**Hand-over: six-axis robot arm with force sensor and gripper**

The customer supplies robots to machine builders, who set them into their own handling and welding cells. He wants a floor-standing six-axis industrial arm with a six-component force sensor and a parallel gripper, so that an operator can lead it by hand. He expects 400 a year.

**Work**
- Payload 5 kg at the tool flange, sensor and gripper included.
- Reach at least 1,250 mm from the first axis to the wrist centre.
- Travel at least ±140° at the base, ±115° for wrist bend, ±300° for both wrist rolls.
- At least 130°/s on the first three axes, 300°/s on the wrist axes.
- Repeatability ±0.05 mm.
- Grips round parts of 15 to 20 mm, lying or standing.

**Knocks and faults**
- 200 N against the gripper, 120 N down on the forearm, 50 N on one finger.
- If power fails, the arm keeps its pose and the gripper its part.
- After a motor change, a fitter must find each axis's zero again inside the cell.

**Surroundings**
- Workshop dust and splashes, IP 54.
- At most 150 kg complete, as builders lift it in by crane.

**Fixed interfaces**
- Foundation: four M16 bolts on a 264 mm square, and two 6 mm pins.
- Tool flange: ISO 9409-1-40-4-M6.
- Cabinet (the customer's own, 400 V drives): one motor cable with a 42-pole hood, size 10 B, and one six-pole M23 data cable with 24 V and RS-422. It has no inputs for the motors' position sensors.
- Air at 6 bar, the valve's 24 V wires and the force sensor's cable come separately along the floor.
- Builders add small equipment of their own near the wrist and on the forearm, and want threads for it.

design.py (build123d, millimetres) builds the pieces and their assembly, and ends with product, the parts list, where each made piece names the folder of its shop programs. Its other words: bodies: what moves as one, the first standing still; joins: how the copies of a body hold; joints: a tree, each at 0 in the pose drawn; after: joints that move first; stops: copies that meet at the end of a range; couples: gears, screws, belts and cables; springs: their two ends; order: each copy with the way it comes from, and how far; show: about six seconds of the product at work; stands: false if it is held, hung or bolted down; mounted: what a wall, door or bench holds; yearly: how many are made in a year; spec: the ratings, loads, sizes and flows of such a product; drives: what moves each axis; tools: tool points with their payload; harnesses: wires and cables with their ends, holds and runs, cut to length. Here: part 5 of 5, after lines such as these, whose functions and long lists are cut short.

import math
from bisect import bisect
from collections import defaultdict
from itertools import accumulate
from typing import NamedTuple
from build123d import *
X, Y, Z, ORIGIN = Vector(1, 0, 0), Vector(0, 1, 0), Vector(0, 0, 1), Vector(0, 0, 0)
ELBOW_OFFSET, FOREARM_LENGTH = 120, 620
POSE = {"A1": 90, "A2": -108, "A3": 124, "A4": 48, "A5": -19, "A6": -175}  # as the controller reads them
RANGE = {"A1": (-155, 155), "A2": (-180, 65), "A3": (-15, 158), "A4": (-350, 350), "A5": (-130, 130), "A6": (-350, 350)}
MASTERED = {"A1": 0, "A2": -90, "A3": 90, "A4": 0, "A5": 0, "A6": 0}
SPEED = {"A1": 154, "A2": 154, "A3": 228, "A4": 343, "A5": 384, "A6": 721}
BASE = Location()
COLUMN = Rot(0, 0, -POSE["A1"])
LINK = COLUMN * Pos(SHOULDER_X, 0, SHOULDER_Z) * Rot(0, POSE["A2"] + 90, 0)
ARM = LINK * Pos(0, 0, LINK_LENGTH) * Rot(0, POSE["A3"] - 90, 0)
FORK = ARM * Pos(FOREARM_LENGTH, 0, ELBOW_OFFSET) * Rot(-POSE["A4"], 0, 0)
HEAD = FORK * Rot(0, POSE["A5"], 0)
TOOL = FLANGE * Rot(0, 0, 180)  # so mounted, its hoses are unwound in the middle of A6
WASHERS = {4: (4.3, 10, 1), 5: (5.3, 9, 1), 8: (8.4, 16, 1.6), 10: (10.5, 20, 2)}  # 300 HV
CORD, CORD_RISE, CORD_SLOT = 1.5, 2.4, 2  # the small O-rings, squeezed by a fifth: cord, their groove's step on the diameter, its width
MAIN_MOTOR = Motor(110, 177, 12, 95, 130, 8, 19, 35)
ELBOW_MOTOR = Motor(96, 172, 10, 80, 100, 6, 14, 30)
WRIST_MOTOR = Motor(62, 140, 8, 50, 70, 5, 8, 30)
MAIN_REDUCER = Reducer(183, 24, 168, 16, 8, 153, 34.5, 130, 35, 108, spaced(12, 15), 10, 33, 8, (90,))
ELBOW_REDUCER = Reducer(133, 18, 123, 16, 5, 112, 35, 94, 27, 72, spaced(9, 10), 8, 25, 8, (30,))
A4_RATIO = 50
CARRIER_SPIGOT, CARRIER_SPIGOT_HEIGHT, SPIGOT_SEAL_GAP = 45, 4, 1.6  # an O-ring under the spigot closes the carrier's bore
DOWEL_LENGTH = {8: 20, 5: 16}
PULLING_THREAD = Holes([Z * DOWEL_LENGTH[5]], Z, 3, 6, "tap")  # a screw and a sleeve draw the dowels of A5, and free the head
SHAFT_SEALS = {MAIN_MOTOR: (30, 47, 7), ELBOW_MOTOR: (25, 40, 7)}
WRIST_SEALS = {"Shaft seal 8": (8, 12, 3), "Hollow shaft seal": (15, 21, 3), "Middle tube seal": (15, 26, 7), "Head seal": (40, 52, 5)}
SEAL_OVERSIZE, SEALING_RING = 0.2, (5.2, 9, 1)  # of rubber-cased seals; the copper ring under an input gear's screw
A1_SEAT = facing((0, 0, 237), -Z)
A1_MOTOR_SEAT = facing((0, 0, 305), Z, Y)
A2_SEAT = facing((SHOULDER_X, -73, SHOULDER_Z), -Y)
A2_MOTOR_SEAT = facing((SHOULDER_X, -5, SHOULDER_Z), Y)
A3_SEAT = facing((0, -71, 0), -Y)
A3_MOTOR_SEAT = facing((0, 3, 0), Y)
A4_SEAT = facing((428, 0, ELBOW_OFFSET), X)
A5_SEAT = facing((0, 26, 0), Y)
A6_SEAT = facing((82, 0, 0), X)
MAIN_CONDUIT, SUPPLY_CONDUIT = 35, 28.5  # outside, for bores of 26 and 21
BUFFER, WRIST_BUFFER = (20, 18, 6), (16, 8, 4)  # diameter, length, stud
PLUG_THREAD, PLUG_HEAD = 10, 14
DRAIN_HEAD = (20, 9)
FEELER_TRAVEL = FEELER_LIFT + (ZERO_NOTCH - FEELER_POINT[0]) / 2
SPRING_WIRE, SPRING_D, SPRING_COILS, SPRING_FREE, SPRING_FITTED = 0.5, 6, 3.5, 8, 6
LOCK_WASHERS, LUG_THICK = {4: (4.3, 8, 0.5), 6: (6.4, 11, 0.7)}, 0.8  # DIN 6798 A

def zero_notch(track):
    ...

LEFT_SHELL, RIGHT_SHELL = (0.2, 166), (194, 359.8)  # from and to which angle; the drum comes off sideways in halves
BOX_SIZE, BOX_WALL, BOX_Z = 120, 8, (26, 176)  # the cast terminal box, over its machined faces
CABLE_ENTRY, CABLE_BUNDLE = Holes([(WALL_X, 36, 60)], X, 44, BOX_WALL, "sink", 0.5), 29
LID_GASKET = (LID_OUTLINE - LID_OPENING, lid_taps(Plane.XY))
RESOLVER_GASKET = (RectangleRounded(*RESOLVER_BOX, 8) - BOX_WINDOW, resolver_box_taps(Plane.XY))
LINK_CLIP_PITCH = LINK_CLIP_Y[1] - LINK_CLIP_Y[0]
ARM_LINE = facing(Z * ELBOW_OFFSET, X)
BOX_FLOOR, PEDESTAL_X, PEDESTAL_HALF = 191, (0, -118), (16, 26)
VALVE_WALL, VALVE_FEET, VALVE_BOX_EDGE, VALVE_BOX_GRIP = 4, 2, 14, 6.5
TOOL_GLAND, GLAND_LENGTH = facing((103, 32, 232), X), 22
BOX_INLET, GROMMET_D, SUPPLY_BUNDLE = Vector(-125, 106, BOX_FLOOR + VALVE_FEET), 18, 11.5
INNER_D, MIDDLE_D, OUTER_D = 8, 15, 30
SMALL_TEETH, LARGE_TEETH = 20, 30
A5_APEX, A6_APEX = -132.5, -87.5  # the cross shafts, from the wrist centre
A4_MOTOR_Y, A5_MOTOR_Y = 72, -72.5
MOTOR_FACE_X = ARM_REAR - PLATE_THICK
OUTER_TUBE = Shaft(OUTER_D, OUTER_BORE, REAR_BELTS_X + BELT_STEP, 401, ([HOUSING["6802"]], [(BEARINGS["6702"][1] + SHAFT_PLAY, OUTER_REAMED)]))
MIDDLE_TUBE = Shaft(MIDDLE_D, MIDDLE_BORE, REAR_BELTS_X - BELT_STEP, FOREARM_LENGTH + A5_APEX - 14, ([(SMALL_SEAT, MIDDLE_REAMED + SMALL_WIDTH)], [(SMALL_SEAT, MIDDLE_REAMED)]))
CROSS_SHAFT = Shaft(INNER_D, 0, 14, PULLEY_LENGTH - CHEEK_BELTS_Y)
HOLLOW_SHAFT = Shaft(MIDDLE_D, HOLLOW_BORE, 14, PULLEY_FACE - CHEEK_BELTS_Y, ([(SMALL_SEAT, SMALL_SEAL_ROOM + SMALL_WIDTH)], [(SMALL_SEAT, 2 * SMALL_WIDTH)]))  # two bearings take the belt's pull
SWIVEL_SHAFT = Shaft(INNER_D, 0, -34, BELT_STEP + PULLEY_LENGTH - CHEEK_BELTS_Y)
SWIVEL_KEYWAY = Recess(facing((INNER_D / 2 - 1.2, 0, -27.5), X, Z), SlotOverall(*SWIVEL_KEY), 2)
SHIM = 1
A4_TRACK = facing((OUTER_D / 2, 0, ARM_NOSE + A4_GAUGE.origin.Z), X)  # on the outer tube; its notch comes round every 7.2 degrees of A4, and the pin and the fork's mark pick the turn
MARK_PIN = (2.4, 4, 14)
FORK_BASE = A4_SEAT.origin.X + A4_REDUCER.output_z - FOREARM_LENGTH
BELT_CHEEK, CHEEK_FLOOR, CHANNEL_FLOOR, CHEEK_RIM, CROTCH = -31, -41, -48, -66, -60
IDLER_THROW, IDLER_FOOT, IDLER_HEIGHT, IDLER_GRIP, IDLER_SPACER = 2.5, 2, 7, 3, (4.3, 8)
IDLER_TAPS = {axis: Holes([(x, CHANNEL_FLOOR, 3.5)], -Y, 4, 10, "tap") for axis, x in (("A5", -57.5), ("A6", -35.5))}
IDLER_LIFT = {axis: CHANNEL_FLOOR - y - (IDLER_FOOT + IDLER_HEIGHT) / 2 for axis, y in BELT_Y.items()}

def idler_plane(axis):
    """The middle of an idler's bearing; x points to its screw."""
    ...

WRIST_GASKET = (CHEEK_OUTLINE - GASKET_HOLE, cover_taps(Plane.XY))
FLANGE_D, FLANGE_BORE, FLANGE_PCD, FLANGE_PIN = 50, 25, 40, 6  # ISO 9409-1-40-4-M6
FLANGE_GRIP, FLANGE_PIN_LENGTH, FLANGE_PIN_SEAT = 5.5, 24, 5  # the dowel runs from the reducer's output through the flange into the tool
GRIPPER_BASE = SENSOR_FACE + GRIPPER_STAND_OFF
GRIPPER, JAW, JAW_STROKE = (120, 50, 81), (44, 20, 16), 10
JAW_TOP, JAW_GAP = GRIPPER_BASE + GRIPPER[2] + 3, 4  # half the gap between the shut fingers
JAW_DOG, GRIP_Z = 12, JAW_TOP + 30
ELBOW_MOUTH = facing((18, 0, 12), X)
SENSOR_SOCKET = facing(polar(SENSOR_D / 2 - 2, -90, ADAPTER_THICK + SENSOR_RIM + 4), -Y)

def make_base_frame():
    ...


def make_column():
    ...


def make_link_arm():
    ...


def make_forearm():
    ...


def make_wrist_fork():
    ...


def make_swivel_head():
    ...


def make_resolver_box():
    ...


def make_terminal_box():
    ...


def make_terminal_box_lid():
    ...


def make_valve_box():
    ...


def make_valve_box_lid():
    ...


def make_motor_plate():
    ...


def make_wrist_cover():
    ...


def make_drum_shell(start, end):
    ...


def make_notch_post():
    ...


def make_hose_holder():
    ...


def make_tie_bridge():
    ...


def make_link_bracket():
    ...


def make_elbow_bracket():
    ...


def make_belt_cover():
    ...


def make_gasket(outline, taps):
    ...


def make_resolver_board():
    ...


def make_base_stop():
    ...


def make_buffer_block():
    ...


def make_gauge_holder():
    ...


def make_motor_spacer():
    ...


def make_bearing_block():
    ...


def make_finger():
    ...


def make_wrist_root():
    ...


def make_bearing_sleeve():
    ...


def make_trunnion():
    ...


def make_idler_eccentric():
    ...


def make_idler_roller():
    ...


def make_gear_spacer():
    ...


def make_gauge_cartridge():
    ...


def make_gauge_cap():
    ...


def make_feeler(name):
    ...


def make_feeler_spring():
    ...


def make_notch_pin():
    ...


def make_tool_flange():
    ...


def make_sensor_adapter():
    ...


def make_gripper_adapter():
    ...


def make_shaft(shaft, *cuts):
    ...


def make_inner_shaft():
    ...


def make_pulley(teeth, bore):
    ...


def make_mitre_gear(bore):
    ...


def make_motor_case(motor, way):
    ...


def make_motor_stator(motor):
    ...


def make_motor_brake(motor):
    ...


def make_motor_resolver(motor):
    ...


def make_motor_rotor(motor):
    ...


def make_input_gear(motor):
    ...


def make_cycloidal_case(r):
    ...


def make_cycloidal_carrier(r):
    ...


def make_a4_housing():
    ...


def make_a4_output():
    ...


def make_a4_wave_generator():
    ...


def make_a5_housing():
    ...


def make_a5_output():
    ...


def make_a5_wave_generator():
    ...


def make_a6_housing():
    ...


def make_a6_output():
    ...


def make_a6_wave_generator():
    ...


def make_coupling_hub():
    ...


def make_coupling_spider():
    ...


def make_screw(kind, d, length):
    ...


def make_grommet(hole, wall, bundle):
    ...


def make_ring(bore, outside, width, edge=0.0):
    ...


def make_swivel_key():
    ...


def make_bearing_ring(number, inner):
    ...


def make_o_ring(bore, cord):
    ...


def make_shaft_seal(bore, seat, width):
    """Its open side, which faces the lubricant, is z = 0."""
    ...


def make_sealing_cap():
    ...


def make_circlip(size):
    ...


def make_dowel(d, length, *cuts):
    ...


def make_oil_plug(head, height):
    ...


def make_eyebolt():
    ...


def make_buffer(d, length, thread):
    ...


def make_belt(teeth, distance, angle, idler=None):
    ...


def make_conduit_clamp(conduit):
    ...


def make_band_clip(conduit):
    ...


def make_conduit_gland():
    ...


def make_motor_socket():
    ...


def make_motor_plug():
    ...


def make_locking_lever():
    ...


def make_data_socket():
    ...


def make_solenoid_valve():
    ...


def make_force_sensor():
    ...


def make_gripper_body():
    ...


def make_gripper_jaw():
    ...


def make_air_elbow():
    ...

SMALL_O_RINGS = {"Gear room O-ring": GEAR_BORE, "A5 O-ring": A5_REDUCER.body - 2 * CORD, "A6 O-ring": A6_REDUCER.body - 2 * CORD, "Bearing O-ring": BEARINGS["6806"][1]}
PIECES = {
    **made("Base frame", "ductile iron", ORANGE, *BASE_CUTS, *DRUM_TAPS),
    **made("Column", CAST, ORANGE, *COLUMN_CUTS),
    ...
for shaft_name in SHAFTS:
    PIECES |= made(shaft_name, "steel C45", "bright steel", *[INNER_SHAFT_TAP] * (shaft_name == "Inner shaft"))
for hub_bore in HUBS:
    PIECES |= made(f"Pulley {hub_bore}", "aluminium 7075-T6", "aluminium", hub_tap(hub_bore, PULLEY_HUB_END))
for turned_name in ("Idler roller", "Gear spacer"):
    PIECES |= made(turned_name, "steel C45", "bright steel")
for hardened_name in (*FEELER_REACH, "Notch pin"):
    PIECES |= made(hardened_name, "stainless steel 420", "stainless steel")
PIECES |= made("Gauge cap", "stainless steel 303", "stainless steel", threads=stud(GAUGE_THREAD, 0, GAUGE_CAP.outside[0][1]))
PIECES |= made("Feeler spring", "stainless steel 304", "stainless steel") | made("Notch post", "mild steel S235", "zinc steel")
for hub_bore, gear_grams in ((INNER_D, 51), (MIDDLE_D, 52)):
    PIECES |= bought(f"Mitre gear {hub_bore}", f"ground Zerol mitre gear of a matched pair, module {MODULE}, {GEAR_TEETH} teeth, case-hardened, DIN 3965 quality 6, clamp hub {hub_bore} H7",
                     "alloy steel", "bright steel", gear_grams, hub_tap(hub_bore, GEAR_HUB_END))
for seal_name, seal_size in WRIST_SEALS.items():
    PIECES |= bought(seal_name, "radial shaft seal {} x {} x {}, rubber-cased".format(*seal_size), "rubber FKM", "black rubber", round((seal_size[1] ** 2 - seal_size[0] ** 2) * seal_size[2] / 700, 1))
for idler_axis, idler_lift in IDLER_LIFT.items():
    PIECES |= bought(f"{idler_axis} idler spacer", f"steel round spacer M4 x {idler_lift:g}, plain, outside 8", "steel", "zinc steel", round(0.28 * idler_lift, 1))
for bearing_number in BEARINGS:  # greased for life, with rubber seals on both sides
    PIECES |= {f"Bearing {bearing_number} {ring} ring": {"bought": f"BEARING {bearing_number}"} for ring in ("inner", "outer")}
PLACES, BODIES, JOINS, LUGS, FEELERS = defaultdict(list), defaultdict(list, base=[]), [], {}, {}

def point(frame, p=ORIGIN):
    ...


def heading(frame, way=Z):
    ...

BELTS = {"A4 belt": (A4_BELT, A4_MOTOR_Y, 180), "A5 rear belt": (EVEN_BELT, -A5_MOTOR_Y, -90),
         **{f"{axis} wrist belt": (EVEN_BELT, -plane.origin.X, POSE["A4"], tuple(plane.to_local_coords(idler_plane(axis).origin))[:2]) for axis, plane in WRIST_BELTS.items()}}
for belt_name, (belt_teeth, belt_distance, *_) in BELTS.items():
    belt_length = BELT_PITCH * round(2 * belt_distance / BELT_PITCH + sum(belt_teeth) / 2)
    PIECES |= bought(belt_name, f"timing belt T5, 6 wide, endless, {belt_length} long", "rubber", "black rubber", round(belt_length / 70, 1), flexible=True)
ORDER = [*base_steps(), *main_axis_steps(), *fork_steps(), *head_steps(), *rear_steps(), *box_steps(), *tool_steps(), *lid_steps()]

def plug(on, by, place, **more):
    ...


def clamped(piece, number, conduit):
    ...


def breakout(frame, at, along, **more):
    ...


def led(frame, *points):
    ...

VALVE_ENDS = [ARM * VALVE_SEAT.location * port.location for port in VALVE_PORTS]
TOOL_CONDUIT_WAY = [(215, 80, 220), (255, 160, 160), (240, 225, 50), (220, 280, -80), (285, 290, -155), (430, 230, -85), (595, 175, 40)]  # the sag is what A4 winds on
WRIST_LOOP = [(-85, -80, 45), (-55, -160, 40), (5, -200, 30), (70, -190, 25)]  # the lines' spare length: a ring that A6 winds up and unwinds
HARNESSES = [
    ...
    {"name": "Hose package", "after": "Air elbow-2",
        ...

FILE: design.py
     # The supply conduit hangs from the link arm to the floor, with slack for the whole turn of A1, and goes on to the cabinet and the air line
     "ends": {"supply": {"by": "open", "at": point(BASE, (300, -800, SUPPLY_CONDUIT / 2 + 2)), "out": heading(BASE, (1, 1, 0.8)), "fitted_in_place": True},
              **{name: plug("Solenoid valve-1", by, place) for name, by, place in zip(("port 2", "port 4", "port 1", "coils"), ("fitting", "fitting", "fitting", "M8 3"), VALVE_ENDS)},
              **{name: plug(f"Air elbow-{number}", "fitting", PLACES["Air elbow"][number - 1] * ELBOW_MOUTH.location) for number, name in ((1, "open"), (2, "shut"))},
              "sensor": plug("Force sensor-1", "M8 8", TOOL * SENSOR_SOCKET.location, exit=heading(TOOL, X), row=heading(TOOL, Z), fitted_in_place=True)},
     "holds": {**{name: clamped("Supply band clip", number, SUPPLY_CONDUIT) for number, name in enumerate(("low", "high", "tool"), 1)}, "elbow": clamped("Supply conduit clamp", 1, SUPPLY_CONDUIT),
               "inlet": {"by": "Grommet-1", **breakout(ARM, BOX_INLET + Z * VALVE_WALL / 2, Z)},
               "valve": breakout(ARM, TOOL_GLAND.offset(-15).origin, X, body="arm"), "gland": {"by": "Conduit gland-1", **breakout(ARM, TOOL_GLAND.offset(GLAND_LENGTH / 2).origin, X)},
               "head": breakout(TOOL, (-64, 60, 36), (-0.8, -0.35, 0.5), body="head"), "ring": breakout(TOOL, (73, -61, 69), (-0.92, 0.25, 0.25), body="flange")},
     "runs": [{"via": ["supply", 1450, *led(BASE, (400, -600, 90), (320, -420, 80), (80, -370, 100), (-50, -350, 160), (-135, -340, 235), (-205, -290, 315), (-245, -225, 410)), "low"], "cover": "conduit 21"},
              {"via": ["low", LINK_CLIP_PITCH + 3, "high"], "cover": "conduit 21"},
              {"via": ["high", 425, *led(LINK, (25, -228, 520), (70, -190, 595), (140, -135, 590)), "elbow"], "cover": "conduit 21"},
              {"via": ["elbow", 555, *led(ARM, (222, -50, 66), (212, 2, 54), (170, 52, 70), (110, 86, 105), (30, 106, 122), (-70, 122, 132)), "inlet"], "cover": "braid"},
              ["inlet", 125, "port 1"], ["inlet", 90, "coils"], ["inlet", 275, *led(ARM, (-90, 75, 245), (-20, 34, 230)), "valve"], ["port 2", 115, "valve"], ["port 4", 93, "valve"], ["valve", 26.5, "gland"],
              {"via": ["gland", 1100, *led(ARM, *TOOL_CONDUIT_WAY), "tool"], "cover": "conduit 21"},
              ["tool", 47, "head"], {"via": ["head", 555, *led(TOOL, *WRIST_LOOP, (115, -140, 35), (125, -90, 50)), "ring"], "cover": "white ties"}, ["ring", 80, "open"], ["ring", 77, "sensor"],
              ["head", 700, *led(TOOL, *WRIST_LOOP, (130, -150, 55), (160, -90, 80), (140, -35, 105), (75, -25, 110)), "shut"]],
     "cables": [{"kind": "blue PU hose 6x4", "d": 6, "from": "supply", "to": "port 1"}, {"kind": "blue PU hose 6x4", "d": 6, "from": "port 2", "to": "open"},
                {"kind": "blue PU hose 6x4", "d": 6, "from": "port 4", "to": "shut"},
                {"kind": "3x0.25 robot cable", "d": 4.5, "from": "supply", "to": "coils",
                 "cores": [["OPEN", "1", "1", "brown", 0.1], ["0V", "3", "3", "blue", 0.1], ["SHUT", "4", "4", "black", 0.1]]},
                {"kind": "grey 8x0.08 screened robot cable", "d": 4.4, "from": "supply", "to": "sensor", "amps": 0.2}]}]


# ================================================================ Motion
def hinge(name, on, moves, frame, at, axis):
    joint = {"name": name, "type": "hinge", "on": on, "moves": moves, "at": point(frame, at), "axis": heading(frame, axis)}
    return joint | ({"range": [end - POSE[name] for end in RANGE[name]]} if name in RANGE else {})


def spindle(body, on, frame, at, axis):
    return hinge(body, on, body, frame, at, axis)


def drive(axis, case, rotor, rated, peak, **more):
    return {"joint": axis, "by": [case, rotor], "rated": rated, "peak": peak, "speed": SPEED[axis], "brake": True, **more}


def wheel_of(body, kind):
    return next(name for name in BODIES[body] if name.startswith(kind))


def geared(follows, driver, ratio):
    return {"follows": follows, "drive": driver, "ratio": ratio, "between": [wheel_of(follows, "Mitre"), wheel_of(driver, "Mitre")]}


def belted(follows, driver, belt):
    return {"follows": follows, "drive": driver, "between": [wheel_of(follows, "Pulley"), wheel_of(driver, "Pulley")], "belt": f"{belt}-1"}


def reduced(follows, axis, ratio, *between):
    return {"follows": follows, "drive": axis, "ratio": ratio, "between": list(between), "unit": True}


def copies(piece, shape):
    return [place * shape for place in PLACES[piece]]


if __name__ == "__main__":
    assembly = Compound(children=[
        *copies("Base frame", make_base_frame()),  # Base frame
        *copies("Column", make_column()),  # Column
        *copies("Link arm", make_link_arm()),  # Link arm
        *copies("Forearm", make_forearm()),  # Forearm
        *copies("Wrist fork", make_wrist_fork()),  # Wrist fork
        *copies("Swivel head", make_swivel_head()),  # Swivel head
        *copies("Resolver box", make_resolver_box()),  # Resolver box
        *copies("Left drum shell", make_drum_shell(*LEFT_SHELL)),  # Left drum shell
        *copies("Right drum shell", make_drum_shell(*RIGHT_SHELL)),  # Right drum shell
        *copies("Terminal box", make_terminal_box()),  # Terminal box
        *copies("Terminal box lid", make_terminal_box_lid()),  # Terminal box lid
        *copies("Valve box", make_valve_box()),  # Valve box
        *copies("Valve box lid", make_valve_box_lid()),  # Valve box lid
        *copies("Tie bridge", make_tie_bridge()),  # Tie bridge
        *copies("Link bracket", make_link_bracket()),  # Link bracket
        *copies("Elbow bracket", make_elbow_bracket()),  # Elbow bracket
        *copies("Belt cover", make_belt_cover()),  # Belt cover
        *copies("Wrist gasket", make_gasket(*WRIST_GASKET)),  # Wrist gasket
        *copies("Lid gasket", make_gasket(*LID_GASKET)),  # Lid gasket
        *copies("Resolver gasket", make_gasket(*RESOLVER_GASKET)),  # Resolver gasket
        *copies("Hose holder", make_hose_holder()),  # Hose holder
        *copies("Resolver board", make_resolver_board()),  # Resolver board

        *copies("Base stop", make_base_stop()),  # Base stop
        *copies("Buffer block", make_buffer_block()),  # Buffer block
        *copies("Gauge holder", make_gauge_holder()),  # Gauge holder
        *copies("Gauge cartridge", make_gauge_cartridge()),  # Gauge cartridge
        *copies("Gauge cap", make_gauge_cap()),  # Gauge cap
        *copies("Feeler", make_feeler("Feeler")),  # Feeler
        *copies("A4 feeler", make_feeler("A4 feeler")),  # A4 feeler
        *copies("A6 feeler", make_feeler("A6 feeler")),  # A6 feeler
        *copies("Feeler spring", make_feeler_spring()),  # Feeler spring
        *copies("Notch pin", make_notch_pin()),  # Notch pin
        *copies("Notch post", make_notch_post()),  # Notch post
        *copies("Motor plate", make_motor_plate()),  # Motor plate
        *copies("Motor spacer", make_motor_spacer()),  # Motor spacer
        *copies("Bearing block", make_bearing_block()),  # Bearing block
        *copies("Wrist cover", make_wrist_cover()),  # Wrist cover
        *copies("Finger", make_finger()),  # Finger
        *copies("Wrist root", make_wrist_root()),  # Wrist root
        *copies("Bearing sleeve", make_bearing_sleeve()),  # Bearing sleeve
        *copies("Trunnion", make_trunnion()),  # Trunnion
        *copies("Coupling hub", make_coupling_hub()),  # Coupling hub
        *copies("Coupling spider", make_coupling_spider()),  # Coupling spider
        *copies("Idler eccentric", make_idler_eccentric()),  # Idler eccentric
        *copies("Idler roller", make_idler_roller()),  # Idler roller
        *copies("Gear spacer", make_gear_spacer()),  # Gear spacer
        *copies("Tool flange", make_tool_flange()),  # Tool flange
        *copies("Sensor adapter", make_sensor_adapter()),  # Sensor adapter
        *copies("Gripper adapter", make_gripper_adapter()),  # Gripper adapter
        *copies("Main reducer case", make_cycloidal_case(MAIN_REDUCER)),  # Main reducer case
        *copies("Main reducer carrier", make_cycloidal_carrier(MAIN_REDUCER)),  # Main reducer carrier
        *copies("Main input gear", make_input_gear(MAIN_MOTOR)),  # Main input gear
        *copies("Elbow reducer case", make_cycloidal_case(ELBOW_REDUCER)),  # Elbow reducer case
        *copies("Elbow reducer carrier", make_cycloidal_carrier(ELBOW_REDUCER)),  # Elbow reducer carrier
        *copies("Elbow input gear", make_input_gear(ELBOW_MOTOR)),  # Elbow input gear
        *copies("A4 reducer housing", make_a4_housing()),  # A4 reducer housing
        *copies("A4 reducer output", make_a4_output()),  # A4 reducer output
        *copies("A4 wave generator", make_a4_wave_generator()),  # A4 wave generator
        *copies("A5 reducer housing", make_a5_housing()),  # A5 reducer housing
        *copies("A5 reducer output", make_a5_output()),  # A5 reducer output
        *copies("A5 wave generator", make_a5_wave_generator()),  # A5 wave generator
        *copies("A6 reducer housing", make_a6_housing()),  # A6 reducer housing
        *copies("A6 reducer output", make_a6_output()),  # A6 reducer output
        *copies("A6 wave generator", make_a6_wave_generator()),  # A6 wave generator
        *copies("A1 motor case", make_motor_case(MAIN_MOTOR, X)),  # A1 motor case
        *copies("A2 motor case", make_motor_case(MAIN_MOTOR, -X)),  # A2 motor case
        *copies("Main motor stator", make_motor_stator(MAIN_MOTOR)),  # Main motor stator
        *copies("Main motor rotor", make_motor_rotor(MAIN_MOTOR)),  # Main motor rotor
        *copies("Main motor brake", make_motor_brake(MAIN_MOTOR)),  # Main motor brake
        *copies("Main motor resolver", make_motor_resolver(MAIN_MOTOR)),  # Main motor resolver
        *copies("Elbow motor case", make_motor_case(ELBOW_MOTOR, -X)),  # Elbow motor case
        *copies("Elbow motor stator", make_motor_stator(ELBOW_MOTOR)),  # Elbow motor stator
        *copies("Elbow motor rotor", make_motor_rotor(ELBOW_MOTOR)),  # Elbow motor rotor
        *copies("Elbow motor brake", make_motor_brake(ELBOW_MOTOR)),  # Elbow motor brake
        *copies("Elbow motor resolver", make_motor_resolver(ELBOW_MOTOR)),  # Elbow motor resolver
        *copies("Wrist motor case", make_motor_case(WRIST_MOTOR, -Z)),  # Wrist motor case
        *copies("Wrist motor stator", make_motor_stator(WRIST_MOTOR)),  # Wrist motor stator
        *copies("Wrist motor rotor", make_motor_rotor(WRIST_MOTOR)),  # Wrist motor rotor
        *copies("Wrist motor brake", make_motor_brake(WRIST_MOTOR)),  # Wrist motor brake
        *copies("Wrist motor resolver", make_motor_resolver(WRIST_MOTOR)),  # Wrist motor resolver
        *copies("Main shaft seal", make_shaft_seal(*SHAFT_SEALS[MAIN_MOTOR])),  # Main shaft seal
        *copies("Elbow shaft seal", make_shaft_seal(*SHAFT_SEALS[ELBOW_MOTOR])),  # Elbow shaft seal
        *copies("Shaft seal 8", make_shaft_seal(*WRIST_SEALS["Shaft seal 8"])),  # Shaft seal 8
        *copies("Hollow shaft seal", make_shaft_seal(*WRIST_SEALS["Hollow shaft seal"])),  # Hollow shaft seal
        *copies("Middle tube seal", make_shaft_seal(*WRIST_SEALS["Middle tube seal"])),  # Middle tube seal
        *copies("Head seal", make_shaft_seal(*WRIST_SEALS["Head seal"])),  # Head seal
        *copies("Main O-ring", make_o_ring(MAIN_REDUCER.body - 4, 2)),  # Main O-ring
        *copies("Elbow O-ring", make_o_ring(ELBOW_REDUCER.body - 4, 2)),  # Elbow O-ring
        *copies("Spigot O-ring", make_o_ring(CARRIER_SPIGOT - 4, 2)),  # Spigot O-ring
        *copies("Gear room O-ring", make_o_ring(SMALL_O_RINGS["Gear room O-ring"], CORD)),  # Gear room O-ring
        *copies("A5 O-ring", make_o_ring(SMALL_O_RINGS["A5 O-ring"], CORD)),  # A5 O-ring
        *copies("A6 O-ring", make_o_ring(SMALL_O_RINGS["A6 O-ring"], CORD)),  # A6 O-ring
        *copies("Bearing O-ring", make_o_ring(SMALL_O_RINGS["Bearing O-ring"], CORD)),  # Bearing O-ring
        *copies("Circlip 8", make_circlip(8)),  # Circlip 8
        *copies("Circlip 16", make_circlip(16)),  # Circlip 16
        *copies("Circlip 42", make_circlip(42)),  # Circlip 42
        *copies("Washer M4", make_ring(*WASHERS[4])),  # Washer M4
        *copies("Washer M5", make_ring(*WASHERS[5])),  # Washer M5
        *copies("Washer M8", make_ring(*WASHERS[8])),  # Washer M8
        *copies("Washer M10", make_ring(*WASHERS[10])),  # Washer M10
        *copies("Sealing ring", make_ring(*SEALING_RING)),  # Sealing ring
        *copies("Lock washer", make_ring(*LOCK_WASHERS[6])),  # Lock washer
        *copies("Small lock washer", make_ring(*LOCK_WASHERS[4])),  # Small lock washer
        *copies("Dowel 8", make_dowel(8, DOWEL_LENGTH[8])),  # Dowel 8
        *copies("Dowel 5", make_dowel(5, DOWEL_LENGTH[5], PULLING_THREAD)),  # Dowel 5
        *copies("Mark pin", make_ring(*MARK_PIN, 0.2)),  # Mark pin
        *copies("Plate dowel", make_dowel(5, 12)),  # Plate dowel
        *copies("Flange dowel", make_dowel(FLANGE_PIN, FLANGE_PIN_LENGTH)),  # Flange dowel
        *copies("Shim 8", make_ring(INNER_D, 11, SHIM)),  # Shim 8
        *copies("Shim 15", make_ring(MIDDLE_D, 19, SHIM)),  # Shim 15
        *copies("Swivel key", make_swivel_key()),  # Swivel key
        *copies("A5 idler spacer", make_ring(*IDLER_SPACER, IDLER_LIFT["A5"])),  # A5 idler spacer
        *copies("A6 idler spacer", make_ring(*IDLER_SPACER, IDLER_LIFT["A6"])),  # A6 idler spacer
        *copies("Sealing cap", make_sealing_cap()),  # Sealing cap
        *copies("Oil plug", make_oil_plug(PLUG_HEAD, 3)),  # Oil plug
        *copies("Drain plug", make_oil_plug(*DRAIN_HEAD)),  # Drain plug
        *copies("Eyebolt", make_eyebolt()),  # Eyebolt
        *copies("Buffer", make_buffer(*BUFFER)),  # Buffer
        *copies("Wrist buffer", make_buffer(*WRIST_BUFFER)),  # Wrist buffer
        *copies("Main conduit clamp", make_conduit_clamp(MAIN_CONDUIT)),  # Main conduit clamp
        *copies("Supply conduit clamp", make_conduit_clamp(SUPPLY_CONDUIT)),  # Supply conduit clamp
        *copies("Main band clip", make_band_clip(MAIN_CONDUIT)),  # Main band clip
        *copies("Supply band clip", make_band_clip(SUPPLY_CONDUIT)),  # Supply band clip
        *copies("Conduit gland", make_conduit_gland()),  # Conduit gland
        *copies("Motor socket", make_motor_socket()),  # Motor socket
        *copies("Motor plug", make_motor_plug()),  # Motor plug
        *copies("Locking lever", make_locking_lever()),  # Locking lever
        *copies("Data socket", make_data_socket()),  # Data socket
        *copies("Grommet", make_grommet(GROMMET_D, VALVE_WALL, SUPPLY_BUNDLE)),  # Grommet
        *copies("Cable seal", make_grommet(CABLE_ENTRY.d, BOX_WALL, CABLE_BUNDLE)),  # Cable seal
        *copies("Solenoid valve", make_solenoid_valve()),  # Solenoid valve
        *copies("Force sensor", make_force_sensor()),  # Force sensor
        *copies("Gripper body", make_gripper_body()),  # Gripper body
        *copies("Gripper jaw", make_gripper_jaw()),  # Gripper jaw
        *copies("Air elbow", make_air_elbow()),  # Air elbow
        *copies("Outer tube", make_shaft(OUTER_TUBE, zero_notch(A4_TRACK))),  # Outer tube
        *copies("Middle tube", make_shaft(MIDDLE_TUBE)),  # Middle tube
        *copies("Inner shaft", make_inner_shaft()),  # Inner shaft
        *copies("Cross shaft", make_shaft(CROSS_SHAFT)),  # Cross shaft
        *copies("Hollow shaft", make_shaft(HOLLOW_SHAFT)),  # Hollow shaft
        *copies("Swivel shaft", make_shaft(SWIVEL_SHAFT, SWIVEL_KEYWAY)),  # Swivel shaft
        *copies("Pulley 8", make_pulley(SMALL_TEETH, INNER_D)),  # Pulley 8
        *copies("Pulley 15", make_pulley(SMALL_TEETH, MIDDLE_D)),  # Pulley 15
        *copies("Pulley 30", make_pulley(LARGE_TEETH, OUTER_D)),  # Pulley 30
        *copies("Mitre gear 8", make_mitre_gear(INNER_D)),  # Mitre gear 8
        *copies("Mitre gear 15", make_mitre_gear(MIDDLE_D)),  # Mitre gear 15
        *copies("Bearing MR128 inner ring", make_bearing_ring("MR128", inner=True)),  # Bearing MR128 inner ring
        *copies("Bearing MR128 outer ring", make_bearing_ring("MR128", inner=False)),  # Bearing MR128 outer ring
        *copies("Bearing 6702 inner ring", make_bearing_ring("6702", inner=True)),  # Bearing 6702 inner ring
        *copies("Bearing 6702 outer ring", make_bearing_ring("6702", inner=False)),  # Bearing 6702 outer ring
        *copies("Bearing 688 inner ring", make_bearing_ring("688", inner=True)),  # Bearing 688 inner ring
        *copies("Bearing 688 outer ring", make_bearing_ring("688", inner=False)),  # Bearing 688 outer ring
        *copies("Bearing 6802 inner ring", make_bearing_ring("6802", inner=True)),  # Bearing 6802 inner ring
        *copies("Bearing 6802 outer ring", make_bearing_ring("6802", inner=False)),  # Bearing 6802 outer ring
        *copies("Bearing 6806 inner ring", make_bearing_ring("6806", inner=True)),  # Bearing 6806 inner ring
        *copies("Bearing 6806 outer ring", make_bearing_ring("6806", inner=False)),  # Bearing 6806 outer ring
        *copies("Bearing 6808 inner ring", make_bearing_ring("6808", inner=True)),  # Bearing 6808 inner ring
        *copies("Bearing 6808 outer ring", make_bearing_ring("6808", inner=False)),  # Bearing 6808 outer ring
        *copies("Bearing 6902 inner ring", make_bearing_ring("6902", inner=True)),  # Bearing 6902 inner ring
        *copies("Bearing 6902 outer ring", make_bearing_ring("6902", inner=False)),  # Bearing 6902 outer ring
        *copies("A4 belt", make_belt(*BELTS["A4 belt"])),  # A4 belt
        *copies("A5 rear belt", make_belt(*BELTS["A5 rear belt"])),  # A5 rear belt
        *copies("A5 wrist belt", make_belt(*BELTS["A5 wrist belt"])),  # A5 wrist belt
        *copies("A6 wrist belt", make_belt(*BELTS["A6 wrist belt"])),  # A6 wrist belt
        *copies("Button screw M4x8", make_screw("button", 4, 8)),  # Button screw M4x8
        *copies("Button screw M4x16", make_screw("button", 4, 16)),  # Button screw M4x16
        *copies("Button screw M6x8", make_screw("button", 6, 8)),  # Button screw M6x8
        *copies("Button screw M6x14", make_screw("button", 6, 14)),  # Button screw M6x14
        *copies("Button screw M6x16", make_screw("button", 6, 16)),  # Button screw M6x16
        *copies("Cap screw M3x6", make_screw("cap", 3, 6)),  # Cap screw M3x6
        *copies("Cap screw M3x10", make_screw("cap", 3, 10)),  # Cap screw M3x10
        *copies("Cap screw M3x12", make_screw("cap", 3, 12)),  # Cap screw M3x12
        *copies("Cap screw M3x16", make_screw("cap", 3, 16)),  # Cap screw M3x16
        *copies("Cap screw M4x10", make_screw("cap", 4, 10)),  # Cap screw M4x10
        *copies("Cap screw M4x12", make_screw("cap", 4, 12)),  # Cap screw M4x12
        *copies("Cap screw M4x16", make_screw("cap", 4, 16)),  # Cap screw M4x16
        *copies("Cap screw M4x25", make_screw("cap", 4, 25)),  # Cap screw M4x25
        *copies("Cap screw M4x30", make_screw("cap", 4, 30)),  # Cap screw M4x30
        *copies("Cap screw M5x16", make_screw("cap", 5, 16)),  # Cap screw M5x16
        *copies("Cap screw M5x20", make_screw("cap", 5, 20)),  # Cap screw M5x20
        *copies("Cap screw M5x30", make_screw("cap", 5, 30)),  # Cap screw M5x30
        *copies("Cap screw M5x40", make_screw("cap", 5, 40)),  # Cap screw M5x40
        *copies("Cap screw M5x45", make_screw("cap", 5, 45)),  # Cap screw M5x45
        *copies("Cap screw M5x65", make_screw("cap", 5, 65)),  # Cap screw M5x65
        *copies("Cap screw M6x10", make_screw("cap", 6, 10)),  # Cap screw M6x10
        *copies("Cap screw M6x12", make_screw("cap", 6, 12)),  # Cap screw M6x12
        *copies("Cap screw M6x16", make_screw("cap", 6, 16)),  # Cap screw M6x16
        *copies("Cap screw M6x20", make_screw("cap", 6, 20)),  # Cap screw M6x20
        *copies("Cap screw M6x30", make_screw("cap", 6, 30)),  # Cap screw M6x30
        *copies("Cap screw M6x35", make_screw("cap", 6, 35)),  # Cap screw M6x35
        *copies("Cap screw M6x40", make_screw("cap", 6, 40)),  # Cap screw M6x40
        *copies("Cap screw M8x25", make_screw("cap", 8, 25)),  # Cap screw M8x25
        *copies("Cap screw M8x30", make_screw("cap", 8, 30)),  # Cap screw M8x30
        *copies("Cap screw M8x40", make_screw("cap", 8, 40)),  # Cap screw M8x40
        *copies("Cap screw M10x40", make_screw("cap", 10, 40)),  # Cap screw M10x40
        *copies("Hexagon screw M4x14", make_screw("hexagon", 4, 14)),  # Hexagon screw M4x14
        *copies("Painted screw M3x14", make_screw("cap", 3, 14)),  # Painted screw M3x14
        *copies("Painted screw M4x16", make_screw("cap", 4, 16)),  # Painted screw M4x16
        *copies("Painted screw M5x20", make_screw("cap", 5, 20)),  # Painted screw M5x20
        *copies("Painted screw M8x40", make_screw("cap", 8, 40)),  # Painted screw M8x40
    ])

JAWS = (("left jaw", "Gripper jaw-1", X), ("right jaw", "Gripper jaw-2", -X))
NOTCHED = {"A1": "Notch post-1", "A2": "Notch pin-1", "A3": "Notch pin-2", "A4": "Outer tube-1", "A5": "Notch pin-3", "A6": "A6 reducer output-1"}
product = {
    "name": "Six-axis industrial robot arm, 5 kg, with force sensor and gripper",
    "yearly": 400,
    "pieces": {name: {key: value for key, value in entry.items() if value != []} for name, entry in PIECES.items()},
    "bodies": dict(BODIES),
    "joins": JOINS,
    "joints": [
        hinge("A1", "base", "column", COLUMN, A1_SEAT.origin, -Z),
        hinge("A2", "column", "link", COLUMN, A2_SEAT.origin, Y),
        hinge("A3", "link", "arm", ARM, A3_SEAT.origin, Y),
        hinge("A4", "arm", "fork", ARM, A4_SEAT.origin, -X),
        hinge("A5", "fork", "head", FORK, A5_SEAT.origin, Y),
        hinge("A6", "head", "flange", HEAD, A6_SEAT.origin, -X),
        spindle("A1 rotor", "column", COLUMN, A1_MOTOR_SEAT.origin, Z),
        spindle("A2 rotor", "column", COLUMN, A2_MOTOR_SEAT.origin, Y),
        spindle("A3 rotor", "arm", ARM, A3_MOTOR_SEAT.origin, -Y),
        spindle("A4 shaft", "arm", ARM, ARM_LINE.origin, X),
        spindle("A4 rotor", "arm", ARM, (MOTOR_FACE_X, A4_MOTOR_Y, ELBOW_OFFSET), X),
        spindle("A5 input", "fork", FORK, ORIGIN, Y),
        spindle("A5 cross shaft", "fork", FORK, (A5_APEX, CHEEK_FLOOR, 0), Y),
        spindle("A5 shaft", "fork", FORK, X * FORK_BASE, X),
        spindle("A5 rotor", "arm", ARM, (MOTOR_FACE_X, A5_MOTOR_Y, ELBOW_OFFSET), X),
        spindle("A6 input", "head", HEAD, A6_SEAT.origin, X),
        spindle("A6 hollow shaft", "head", HEAD, Y * BELT_CHEEK, Y),
        spindle("A6 cross shaft", "fork", FORK, (A6_APEX, CHEEK_FLOOR, 0), Y),
        spindle("A6 shaft", "fork", FORK, X * FORK_BASE, X),
        *[spindle(f"{axis} idler", "fork", FORK, idler_plane(axis).origin, Y) for axis in IDLER_TAPS],  # their belts turn them
        *[{"name": f"{axis} feeler", "type": "slide", "on": feeler.body, "moves": f"{axis} feeler", "at": point(feeler.place), "axis": heading(feeler.place, -Z),
           "range": [0, FEELER_TRAVEL], "after": {axis: MASTERED[axis] - POSE[axis]}} for axis, feeler in FEELERS.items()],
        *[{"name": body, "type": "slide", "on": "flange", "moves": body, "at": point(TOOL, Z * JAW_TOP), "axis": heading(TOOL, way), "range": [0, JAW_STROKE]} for body, _, way in JAWS]],
    "stops": [{"joint": body, "at": end, "between": [jaw, "Gripper body-1"]} for body, jaw, _ in JAWS for end in (0, JAW_STROKE)]
    + [{"joint": f"{axis} feeler", "at": end, "between": [feeler.pin, stop]} for axis, feeler in FEELERS.items() for end, stop in ((0, feeler.cartridge), (FEELER_TRAVEL, NOTCHED[axis]))],
    "springs": [{"copy": feeler.spring, "from": [feeler.body, point(feeler.place)], "to": [f"{axis} feeler", point(feeler.place, Z * SPRING_FITTED)]} for axis, feeler in FEELERS.items()],
    "couples": [
        reduced("A1 rotor", "A1", 121, "Main input gear-1", "Main reducer carrier-1"),
        reduced("A2 rotor", "A2", 121, "Main input gear-2", "Main reducer carrier-2"),
        reduced("A3 rotor", "A3", 126, "Elbow input gear-1", "Elbow reducer carrier-1"),
        reduced("A4 shaft", "A4", A4_RATIO, "A4 wave generator-1", "A4 reducer output-1"),
        belted("A4 rotor", "A4 shaft", "A4 belt"),
        reduced("A5 input", "A5", 81, "A5 wave generator-1", "A5 reducer housing-1"),
        belted("A5 cross shaft", "A5 input", "A5 wrist belt"),
        geared("A5 shaft", "A5 cross shaft", -1),
        belted("A5 rotor", "A5 shaft", "A5 rear belt"),
        reduced("A6 input", "A6", 50, "A6 wave generator-1", "A6 reducer output-1"),
        geared("A6 hollow shaft", "A6 input", 1),
        belted("A6 cross shaft", "A6 hollow shaft", "A6 wrist belt"),
        geared("A6 shaft", "A6 cross shaft", -1)],
    # Rated torque: the lesser of the reducer's own and of the motor's times the ratio at 80 % efficiency; the controller limits the peaks
    "drives": [
        drive("A1", "A1 motor case-1", "Main motor rotor-1", 530, 900),
        drive("A2", "A2 motor case-1", "Main motor rotor-2", 530, 1100),
        drive("A3", "Elbow motor case-1", "Elbow motor rotor-1", 245, 612),
        drive("A4", "Wrist motor case-1", "Wrist motor rotor-1", 39, 98),
        drive("A5", "Wrist motor case-2", "Wrist motor rotor-2", 24, 51, **{"with": "A4"}),
        drive("A6", "Wrist motor case-3", "Wrist motor rotor-3", 16, 34, **{"with": "A4"}),  # it turns with A5 as well
        # One piston moves both jaws alike
        *[{"joint": body, "by": ["Gripper body-1", jaw], "rated": 450, "peak": 450, "speed": 140} for body, jaw, _ in JAWS]],
    "tools": [{"on": "Tool flange-1", "at": point(TOOL, Z * GRIP_Z), "payload_kg": 5}],
    "harnesses": HARNESSES,
    "order": ORDER,
    "show": [
        {"move": {"A1": 25, "A2": 45, "A3": -15, "A4": -48, "A5": 63, "A6": 85, "left jaw": JAW_STROKE, "right jaw": JAW_STROKE}, "seconds": 1.5},
        {"move": {"left jaw": 0, "right jaw": 0}, "seconds": 0.4},
        {"move": {"A1": -50, "A2": 10, "A3": -65, "A4": 40, "A5": -15, "A6": 40}, "seconds": 1.4},
        {"move": {"A1": -135, "A2": 50, "A3": -20, "A4": -48, "A5": 63, "A6": -5}, "seconds": 1.4},
        {"move": {"left jaw": JAW_STROKE, "right jaw": JAW_STROKE}, "seconds": 0.4},
        {"move": {"A1": 0, "A2": 0, "A3": 0, "A4": 0, "A5": 0, "A6": 0, "left jaw": 0, "right jaw": 0}, "seconds": 1.6}],
    "stands": False,
    "mounted": ["Base frame-1"],
    # 127 kg for the robot, and an estimated 7 kg for valve box, hose package, sensor and gripper
    # IP 54: terminal box and resolver box are gasketed; the drum only guards jacketed cables, and drains
    "spec": {"grams": 134000, "volts": 400, "ip": 54, "mates": [["Tool flange-1", "PCD 40"]],
             "loads": [{"on": "Gripper body-1", "newtons": 200, "way": heading(TOOL, Y), "at": point(TOOL, (0, -GRIPPER[1] / 2, GRIPPER_BASE + 60))},
                       {"on": "Forearm-1", "newtons": 120, "way": [0, 0, -1], "at": point(ARM, Z * BOX_FLOOR)},
                       {"on": "Finger-1", "newtons": 50, "way": [0, 0, -1], "at": point(TOOL, (JAW_GAP, 0, GRIP_Z))}]},
}
